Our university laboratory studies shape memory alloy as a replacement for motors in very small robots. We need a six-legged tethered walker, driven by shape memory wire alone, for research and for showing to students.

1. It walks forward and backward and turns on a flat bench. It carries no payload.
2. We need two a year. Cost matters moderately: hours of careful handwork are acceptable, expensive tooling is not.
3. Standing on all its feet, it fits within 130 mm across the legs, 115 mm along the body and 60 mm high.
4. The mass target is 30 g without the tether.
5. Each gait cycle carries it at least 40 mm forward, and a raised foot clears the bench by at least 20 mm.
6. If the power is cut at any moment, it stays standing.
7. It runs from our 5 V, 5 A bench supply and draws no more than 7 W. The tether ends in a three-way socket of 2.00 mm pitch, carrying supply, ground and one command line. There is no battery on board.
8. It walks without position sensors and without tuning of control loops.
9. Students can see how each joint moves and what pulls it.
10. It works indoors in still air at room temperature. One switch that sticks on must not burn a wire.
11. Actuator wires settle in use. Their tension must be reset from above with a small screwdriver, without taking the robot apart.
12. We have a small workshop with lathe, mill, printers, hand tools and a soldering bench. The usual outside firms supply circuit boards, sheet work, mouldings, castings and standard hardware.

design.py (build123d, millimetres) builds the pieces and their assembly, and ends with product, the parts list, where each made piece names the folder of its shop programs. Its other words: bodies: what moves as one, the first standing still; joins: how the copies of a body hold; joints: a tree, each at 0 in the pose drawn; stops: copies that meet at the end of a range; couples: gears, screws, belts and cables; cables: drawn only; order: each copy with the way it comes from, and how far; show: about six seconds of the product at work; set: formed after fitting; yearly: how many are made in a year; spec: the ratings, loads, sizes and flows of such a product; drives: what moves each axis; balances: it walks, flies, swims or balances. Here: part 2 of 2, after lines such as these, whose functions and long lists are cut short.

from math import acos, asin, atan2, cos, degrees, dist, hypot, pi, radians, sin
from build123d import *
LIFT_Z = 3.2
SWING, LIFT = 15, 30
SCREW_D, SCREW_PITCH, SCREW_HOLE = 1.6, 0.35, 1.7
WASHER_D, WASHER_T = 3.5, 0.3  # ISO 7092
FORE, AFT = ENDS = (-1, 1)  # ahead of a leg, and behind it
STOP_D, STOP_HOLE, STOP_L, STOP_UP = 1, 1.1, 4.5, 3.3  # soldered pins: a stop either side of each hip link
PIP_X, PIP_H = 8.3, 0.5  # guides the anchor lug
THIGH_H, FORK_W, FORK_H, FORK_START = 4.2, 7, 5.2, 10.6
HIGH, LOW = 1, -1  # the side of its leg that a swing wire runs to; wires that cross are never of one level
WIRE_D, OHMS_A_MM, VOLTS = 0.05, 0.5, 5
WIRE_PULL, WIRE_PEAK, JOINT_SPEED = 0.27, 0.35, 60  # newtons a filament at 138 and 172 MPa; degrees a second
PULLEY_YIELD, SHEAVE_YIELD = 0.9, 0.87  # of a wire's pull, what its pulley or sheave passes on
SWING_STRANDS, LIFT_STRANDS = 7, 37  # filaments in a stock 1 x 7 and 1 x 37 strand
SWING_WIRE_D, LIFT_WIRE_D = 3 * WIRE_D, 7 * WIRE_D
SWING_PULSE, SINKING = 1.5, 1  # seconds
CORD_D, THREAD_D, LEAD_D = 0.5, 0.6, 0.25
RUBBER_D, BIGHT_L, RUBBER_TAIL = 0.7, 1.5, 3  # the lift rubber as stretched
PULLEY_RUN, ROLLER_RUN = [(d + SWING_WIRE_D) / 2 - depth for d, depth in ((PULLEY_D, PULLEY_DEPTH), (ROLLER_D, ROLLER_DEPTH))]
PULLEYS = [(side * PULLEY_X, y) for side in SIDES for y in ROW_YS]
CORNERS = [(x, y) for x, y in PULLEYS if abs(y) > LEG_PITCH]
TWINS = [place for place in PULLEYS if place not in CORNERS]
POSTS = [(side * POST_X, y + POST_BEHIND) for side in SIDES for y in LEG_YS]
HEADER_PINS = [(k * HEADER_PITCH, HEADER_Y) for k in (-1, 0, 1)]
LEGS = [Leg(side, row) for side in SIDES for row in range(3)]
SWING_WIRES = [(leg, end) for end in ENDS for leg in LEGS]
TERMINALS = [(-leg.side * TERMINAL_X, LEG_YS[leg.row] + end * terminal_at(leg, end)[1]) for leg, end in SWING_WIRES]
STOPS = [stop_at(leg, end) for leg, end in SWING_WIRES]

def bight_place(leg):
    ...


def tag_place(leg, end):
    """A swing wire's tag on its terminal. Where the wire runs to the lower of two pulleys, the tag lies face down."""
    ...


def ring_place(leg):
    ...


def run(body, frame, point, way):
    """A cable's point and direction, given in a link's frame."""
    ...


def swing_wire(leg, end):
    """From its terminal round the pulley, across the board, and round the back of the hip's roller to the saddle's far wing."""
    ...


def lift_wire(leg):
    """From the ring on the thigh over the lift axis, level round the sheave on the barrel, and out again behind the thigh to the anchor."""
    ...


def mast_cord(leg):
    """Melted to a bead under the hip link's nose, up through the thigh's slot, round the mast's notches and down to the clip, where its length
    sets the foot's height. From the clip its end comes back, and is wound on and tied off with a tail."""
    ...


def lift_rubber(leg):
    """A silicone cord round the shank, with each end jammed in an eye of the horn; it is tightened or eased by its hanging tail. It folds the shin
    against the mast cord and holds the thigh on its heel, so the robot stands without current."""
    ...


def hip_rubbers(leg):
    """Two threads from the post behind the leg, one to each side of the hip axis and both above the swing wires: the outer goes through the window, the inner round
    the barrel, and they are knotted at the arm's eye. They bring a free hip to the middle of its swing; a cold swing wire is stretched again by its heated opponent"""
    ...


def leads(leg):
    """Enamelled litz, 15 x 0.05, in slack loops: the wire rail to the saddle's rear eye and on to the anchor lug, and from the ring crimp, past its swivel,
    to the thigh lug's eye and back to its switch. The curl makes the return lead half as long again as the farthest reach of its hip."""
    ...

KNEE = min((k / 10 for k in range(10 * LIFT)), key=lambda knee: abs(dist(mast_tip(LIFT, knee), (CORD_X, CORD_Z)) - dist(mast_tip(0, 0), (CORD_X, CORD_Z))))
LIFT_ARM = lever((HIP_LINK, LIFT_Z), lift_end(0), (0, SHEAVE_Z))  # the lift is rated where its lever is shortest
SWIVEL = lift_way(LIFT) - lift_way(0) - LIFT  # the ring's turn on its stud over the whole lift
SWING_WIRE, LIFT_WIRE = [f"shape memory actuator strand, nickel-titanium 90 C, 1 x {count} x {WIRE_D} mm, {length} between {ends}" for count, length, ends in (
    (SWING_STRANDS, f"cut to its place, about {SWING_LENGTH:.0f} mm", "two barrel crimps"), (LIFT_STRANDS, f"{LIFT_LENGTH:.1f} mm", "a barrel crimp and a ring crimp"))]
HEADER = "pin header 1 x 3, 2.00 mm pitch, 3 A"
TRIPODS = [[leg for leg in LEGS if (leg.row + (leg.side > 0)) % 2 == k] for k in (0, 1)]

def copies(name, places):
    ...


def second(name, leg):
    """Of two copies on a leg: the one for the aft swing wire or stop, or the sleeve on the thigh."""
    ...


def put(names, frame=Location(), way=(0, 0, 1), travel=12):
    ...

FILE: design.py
def bodies(leg):
    own = lambda *names: [f"{name}-{leg.number}" for name in names]
    return {f"{leg.name} hip": own("Hip link", "Hip roller", "Saddle", "Sheave", "Insert", "Anchor lug", "Anchor screw", "Lift wire anchor", "Swing wire crimp",
                                   "Lead sleeve") + [second("Swing wire crimp", leg)],
            f"{leg.name} thigh": own("Thigh", "Lift pin", "Knee pin", "Thigh lug", "Lug screw", "Wire stud") + [second("Lead sleeve", leg)],
            f"{leg.name} ring": own("Lift wire crimp"),
            f"{leg.name} shin": own("Shin", "Rubber loop", "Cord loop", "Mast clip", "Clip screw")}


def joins(leg):
    """The wires themselves are crimped; only the barrel crimps are soft soldered."""
    n = leg.number
    return [*[[crimp, f"Saddle-{n}", "solder"] for crimp in (f"Swing wire crimp-{n}", second("Swing wire crimp", leg))],
            [f"Swing wire anchor-{n}", f"Swing wire tag-{n}", "solder"], [second("Swing wire anchor", leg), second("Swing wire tag", leg), "solder"],
            [f"Lift wire anchor-{n}", f"Anchor lug-{n}", "solder"], [f"Wire stud-{n}", f"Thigh lug-{n}", "stake"],
            [f"Lead sleeve-{n}", f"Saddle-{n}", "glue"], [second("Lead sleeve", leg), f"Thigh lug-{n}", "glue"],
            [f"Insert-{n}", f"Hip link-{n}", "press"], [f"Lift pin-{n}", f"Thigh-{n}", "press"], [f"Knee pin-{n}", f"Thigh-{n}", "press"]]


def stops(leg):
    """The stops take a push on the foot, so a cold wire is never pulled past its length, and never has more slack than its stroke."""
    link = f"Hip link-{leg.number}"
    return [*[{"joint": f"{leg.name} lift", "at": at, "between": [f"Thigh-{leg.number}", link]} for at in (0, LIFT)],
            {"joint": f"{leg.name} swing", "at": leg.swing[FORE], "between": [link, f"Stop pin-{leg.number}"]},
            {"joint": f"{leg.name} swing", "at": leg.swing[AFT], "between": [link, second("Stop pin", leg)]}]


def joints(leg):
    """A positive swing carries the foot forward, 15 degrees either way of its middle; a positive lift raises it."""
    hinge = lambda name, on, moves, frame, axis, span: {"name": f"{leg.name} {name}", "type": "hinge", "on": on, "moves": f"{leg.name} {moves}",
                                                        "at": list(frame.position), "axis": axis, "range": span}
    across = run("", leg.hip, (0, 0, 0), (0, -1, 0))[2]
    return [hinge("swing", "board", "hip", leg.hip * Pos(0, 0, LIFT_Z), [0, 0, -leg.side], [leg.swing[AFT], leg.swing[FORE]]),
            hinge("lift", f"{leg.name} hip", "thigh", leg.thigh, across, [0, LIFT]),
            hinge("knee", f"{leg.name} thigh", "shin", leg.shin, across, [0, KNEE]),
            hinge("swivel", f"{leg.name} thigh", "ring", ring_place(leg), across, [SWIVEL, 0])]


def drives(leg):
    """Named are the two ends of the wire that is the motor, and the speed is that of heating: a leg sinks far more slowly.
    Each hip has a second, opposed wire, and stretching this takes up to 2 N mm of the rating"""
    drive = lambda joint, by, count, arm: {"joint": f"{leg.name} {joint}", "by": [f"{name}-{leg.number}" for name in by], "speed": JOINT_SPEED, "brake": False,
                                           **{key: round(count * pull * arm / 1000, 4) for key, pull in (("rated", WIRE_PULL), ("peak", WIRE_PEAK))}}
    return [drive("swing", ("Swing wire anchor", "Swing wire crimp"), SWING_STRANDS, PULLEY_YIELD * ROLLER_RUN),
            drive("lift", ("Lift wire anchor", "Lift wire crimp"), LIFT_STRANDS, SHEAVE_YIELD * LIFT_ARM)]


def cables(leg):
    kinds = [(SWING_WIRE_D, "steel", [swing_wire(leg, end) for end in ENDS]), (LIFT_WIRE_D, "steel", [lift_wire(leg)]), (CORD_D, "white plastic", mast_cord(leg)),
             (RUBBER_D, "white plastic", lift_rubber(leg)), (THREAD_D, "white plastic", hip_rubbers(leg)), (LEAD_D, "copper", leads(leg))]
    return [{"d": d, "finish": finish, "through": way} for d, finish, ways in kinds for way in ways]


def leg_steps(leg):
    """Crimps, leads and sleeves are fixed to their lugs before these meet any plastic. Each leg is then built on the bench, with its whole lift drive."""
    n, front, below = leg.number, (0, leg.front, 0), (0, 0, -1)
    one = lambda name: [f"{name}-{n}"]
    return [{"group": f"{leg.name} saddle", "steps": [{"put": one("Saddle")}, put([second("Swing wire crimp", leg)], leg.hip, front),
                                                      put(one("Swing wire crimp") + one("Lead sleeve"), leg.hip, (0, -leg.front, 0))]},
            {"group": f"{leg.name} lug", "steps": [{"put": one("Thigh lug")}, put([*one("Lift wire crimp"), second("Lead sleeve", leg)], leg.hip, front),
                                                   put(one("Wire stud"), leg.hip, front)]},
            {"group": f"{leg.name} anchor", "steps": [{"put": one("Anchor lug")}, put(one("Lift wire anchor"))]},
            {"group": f"{leg.name} leg", "steps": [
                {"put": one("Hip link")}, put(one("Insert")), put(one("Thigh"), leg.thigh, (1, 0, 0)), put(one("Lift pin"), leg.hip, front),
                put(one("Shin"), leg.thigh, (1, 0, 0)), put(one("Knee pin"), leg.hip, front),
                {"put": one("Cord loop"), "in_place": "wound"}, put(one("Mast clip"), leg.mast, (-1, 0, 0), 5), put(one("Clip screw"), leg.mast, (-1, 0, 0), 5),
                put(one("Rubber loop"), bight_place(leg), (1, 0, 0)), put([f"@{leg.name} saddle"], way=below), put(one("Hip roller"), way=below), put(one("Sheave")),
                put([f"@{leg.name} lug"], leg.hip, front), put(one("Lug screw"), leg.hip, front),
                {"put": [f"@{leg.name} anchor"], "path": [[0, 0, 2 * PIP_H], list(leg.hip.y_axis.direction * -leg.front * FORK_W)]}, put(one("Anchor screw"))]},
            put(one("Hip post")), put([f"@{leg.name} leg"]), put(one("Keeper")), put(one("Hip screw"), travel=15), put(one("Hip nut"), way=below)]


def tag_steps(n, leg, end):
    return [{"group": f"tag {n}", "steps": [{"put": [f"Swing wire tag-{n}"]}, put([f"Swing wire anchor-{n}"], tag_place(leg, end))]}, put([f"@tag {n}"])]


def stride(up):
    """Half a cycle: one tripod rises; it reaches forward while the other pushes back, each from stop to stop; then it sinks, and all wires cool."""
    lifts = lambda angle: {f"{leg.name} lift": angle for leg in TRIPODS[up]}
    swings = {f"{leg.name} swing": leg.swing[FORE if leg in TRIPODS[up] else AFT] for leg in LEGS}
    return [{"move": lifts(LIFT), "seconds": LIFT / JOINT_SPEED}, {"move": swings, "seconds": SWING_PULSE}, {"move": lifts(0), "seconds": SINKING}]


made = lambda folder, material, finish: {"folder": folder, "material": material, "finish": finish}
titanium = lambda size: {"bought": size, "material": "titanium grade 5", "finish": "stainless steel"}  # which it looks like
crimped = lambda wire, grams: {"bought": wire, "material": "copper", "finish": "copper", "grams": grams}

product = {
    "name": "Shape memory alloy hexapod walker",
    "yearly": 2,
    "pieces": {
        "Board": made("board", "FR4", "#c8a548 plastic"),
        "Hip link": made("hip_link", "PC", "clear"),
        "Thigh": made("thigh", "PC", "clear"),
        "Shin": made("shin", "PC", "clear"),
        "Lift pin": made("lift_pin", "stainless steel 303", "stainless steel"),
        "Knee pin": made("knee_pin", "stainless steel 303", "stainless steel"),
        "Wire stud": {**made("wire_stud", "brass C260", "brass"), "set": True},
        "Hip post": made("hip_post", "aluminium 6061-T6", "dark grey paint"),  # the coat is PTFE
        "Pulley bush": made("pulley_bush", "aluminium 6061-T6", "dark grey paint"),  # likewise
        # The wheels bear some 50 MPa at 100 C; the lift wire presses its sheave with 11, and a swing wire its pulley with 6. The sheave turns in PTFE paste.
        "Hip roller": made("hip_roller", "PPSU", "white plastic"),
        "Corner pulley": made("corner_pulley", "PPSU", "white plastic"),
        "Twin pulley": made("twin_pulley", "PPSU", "white plastic"),
        "Sheave": made("sheave", "PPSU", "white plastic"),
        "Terminal": made("terminal", "brass C360", "nickel"),
        "Saddle": made("saddle", "copper", "copper"),
        "Thigh lug": made("thigh_lug", "copper", "copper"),
        "Mast clip": made("mast_clip", "copper", "copper"),
        "Swing wire tag": made("swing_wire_tag", "nickel silver", "nickel"),
        "Anchor lug": made("anchor_lug", "nickel silver", "nickel"),
        "Keeper": made("keeper", "nickel silver", "nickel"),
        "Swing wire anchor": crimped(SWING_WIRE, 0.007),
        "Swing wire crimp": crimped(SWING_WIRE, 0.007),
        "Lift wire anchor": crimped(LIFT_WIRE, 0.02),
        "Lift wire crimp": crimped(LIFT_WIRE, 0.02),
        "Rubber loop": {"bought": "silicone rubber cord 1 mm, 70 Shore A", "material": "silicone", "finish": "white plastic"},  # the bight of the lift rubber, not a piece apart
        "Cord loop": {"bought": "braided polyester cord 0.5 mm", "material": "PET", "finish": "white plastic"},  # the bight of the mast cord, likewise
        "Lead sleeve": {"bought": "PVC sleeving 0.25 x 0.8", "material": "PVC", "finish": "#b5482a plastic"},
        "Header": {"bought": HEADER, "material": "PBT-GF30", "finish": "black plastic", "grams": 0.03},
        "Header pin": {"bought": HEADER, "material": "brass C260", "finish": "nickel", "grams": 0.02},
        "Stop pin": {"bought": f"solder pin {STOP_D} x {STOP_L} mm, hard brass, tinned", "material": "brass C260", "finish": "nickel"},
        "Insert": {"bought": "INSERT M1.6x3", "finish": "brass"},
        "Terminal washer": {"bought": f"small washer {SCREW_HOLE} x {WASHER_D} x {WASHER_T}", "material": "stainless steel 304", "finish": "stainless steel"},
        "Terminal screw": titanium("ISO7045 M1.6x3"),
        "Anchor screw": titanium("ISO7045 M1.6x3"),
        "Lug screw": titanium("ISO7045 M1.6x3"),
        "Clip screw": titanium("ISO7045 M1.6x4"),
        "Post screw": titanium("ISO7045 M1.6x6"),
        "Hip screw": titanium("ISO7045 M1.6x10"),
        "Nut": titanium("ISO4035 M1.6"),  # every nut is run on over a drop of wet varnish, which locks it and keeps the titanium threads from galling
        "Post nut": titanium("ISO4035 M1.6"),
        "Hip nut": titanium("ISO4035 M1.6"),
    },
    "bodies": {"board": ["Board-1"], **{name: members for leg in LEGS for name, members in bodies(leg).items()}},
    "joins": [*[[name, "Board-1", "solder"] for name in copies("Header pin", HEADER_PINS) + copies("Terminal", TERMINALS) + copies("Stop pin", STOPS)],
              *[[name, "Header-1", "press"] for name in copies("Header pin", HEADER_PINS)], *[join for leg in LEGS for join in joins(leg)]],
    "joints": [joint for leg in LEGS for joint in joints(leg)],
    "stops": [stop for leg in LEGS for stop in stops(leg)],
    "couples": [{"follows": f"{leg.name} {joint}", "drive": f"{leg.name} lift", "ratio": turn / LIFT, "cable": True} for leg in LEGS for joint, turn in (("knee", KNEE), ("swivel", SWIVEL))],
    "drives": [drive for leg in LEGS for drive in drives(leg)],
    "balances": True,
    # One rail: 5 V, 1.4 A at most, from a 5 A bench supply through the header (+5 V, ground, command) and a very fast 1.5 A fuse. The supply's output switch is the stop:
    # without current the rubbers set every leg down. No brakes, encoders or sensors: each stroke ends on a stop.
    # The tether hangs from an overhead arm, is tied over the board's middle, and arches from there to the header, clear of the wires
    # On its stops a tripod has the centre of mass 4.5 mm inside it: to tip the robot takes 2.9 g at the header, where plug and arch weigh about 0.6.
    # A feed lead takes the rail to each saddle, where the leg's three wires start. Each switch is chopped at 6%; capacitors give its pulses of 7.5 A.
    # Lift wires, 0.6 ohms, 1.8 A r.m.s. for 1.1 s: bridge lead, anchor lug, sheave, ring, thigh lug, return lead, and switch Q1 to Q6, one a leg.
    # Swing wires, 3.4 ohms, 0.35 A r.m.s. for 1.5 s: roller, pulley, tag, terminal, and switch Q7 or Q8 (left legs), Q9 or Q10 (right legs), three wires each.
    # That is 50 mA a filament, for a strand sheds less heat than its filaments would apart. In air each stroke ends at about 110 C, and none is held; lift and swing
    # heat in turn, and a hip's two wires 9 s apart. A switch that sticks, or a grounded terminal, draws over 4 A: the fuse opens within a tenth of a stroke's heat.
    # Lift rubber: twice its length, 3.4 N. It is set to hold 13 N mm at the lift axis, so that the heel leaves its stop with 37 g on the foot, and the leg bears as much
    # all through the lift. A middle leg's half of the 34 g it is sized for asks 6.1 N mm and its foot's scrub 1.6. After stretching the cold lift wire the rubber has 5.5 N mm left
    # to raise the body, where a sixth of the 34 g asks 2.5 with its scrub: it may lose over a fifth before it is set again, and two fifths before a leg gives.
    # Each of its two runs pulls 2 N at most; to slide, it needs 2.6 N at its eye, and twice that round the eye's mouth.
    # Against the rubber, and a friction of 0.07 at pin, stud and sheave, a lift wire pulls 0.25 to 0.26 N a filament.
    # Hip rubbers: 0.8 mm thread, 0.17 N outside the axis and 0.41 N inside; from either stop they give back 0.4 N mm.
    # Against these, its cold opponent, the hip's bearing and the feet's scrub, a swing wire gives 3.4 of its 4.4 N mm; the rest is thrust.
    "cables": [cable for leg in LEGS for cable in cables(leg)],
    # A swing wire is laid sideways into its open grooves while its tag is still loose, the six low wires first; leads are laced and hip rubbers tied after that, over the wires.
    # Each wire has a screw of its own, and is drawn taut warm with its joint on the stop that it pulls toward, so that it never strains against this.
    # Wires, threads and leads have no steps of their own
    "order": [
        {"put": ["Board-1"]}, put(["Header-1", *copies("Header pin", HEADER_PINS)]), put(copies("Terminal", TERMINALS) + copies("Stop pin", STOPS)),
        put(copies("Pulley bush", PULLEYS)), put(copies("Corner pulley", CORNERS) + copies("Twin pulley", TWINS)), put(copies("Twin pulley", 2 * TWINS)[len(TWINS):]),
        put(copies("Post nut", POSTS)), put(copies("Post screw", PULLEYS + POSTS)), put(copies("Nut", PULLEYS + POSTS), way=(0, 0, -1)),
        *[step for leg in LEGS for step in leg_steps(leg)],
        *[step for level in (LOW, HIGH) for n, (leg, end) in enumerate(SWING_WIRES, 1) if end * leg.side == level for step in tag_steps(n, leg, end)],
        put(copies("Terminal washer", TERMINALS)), put(copies("Terminal screw", TERMINALS)),
    ],
    "show": [step for up in (0, 1) for step in stride(up)],
    "spec": {"grams": 30, "volts": VOLTS, "watts": 7},
}
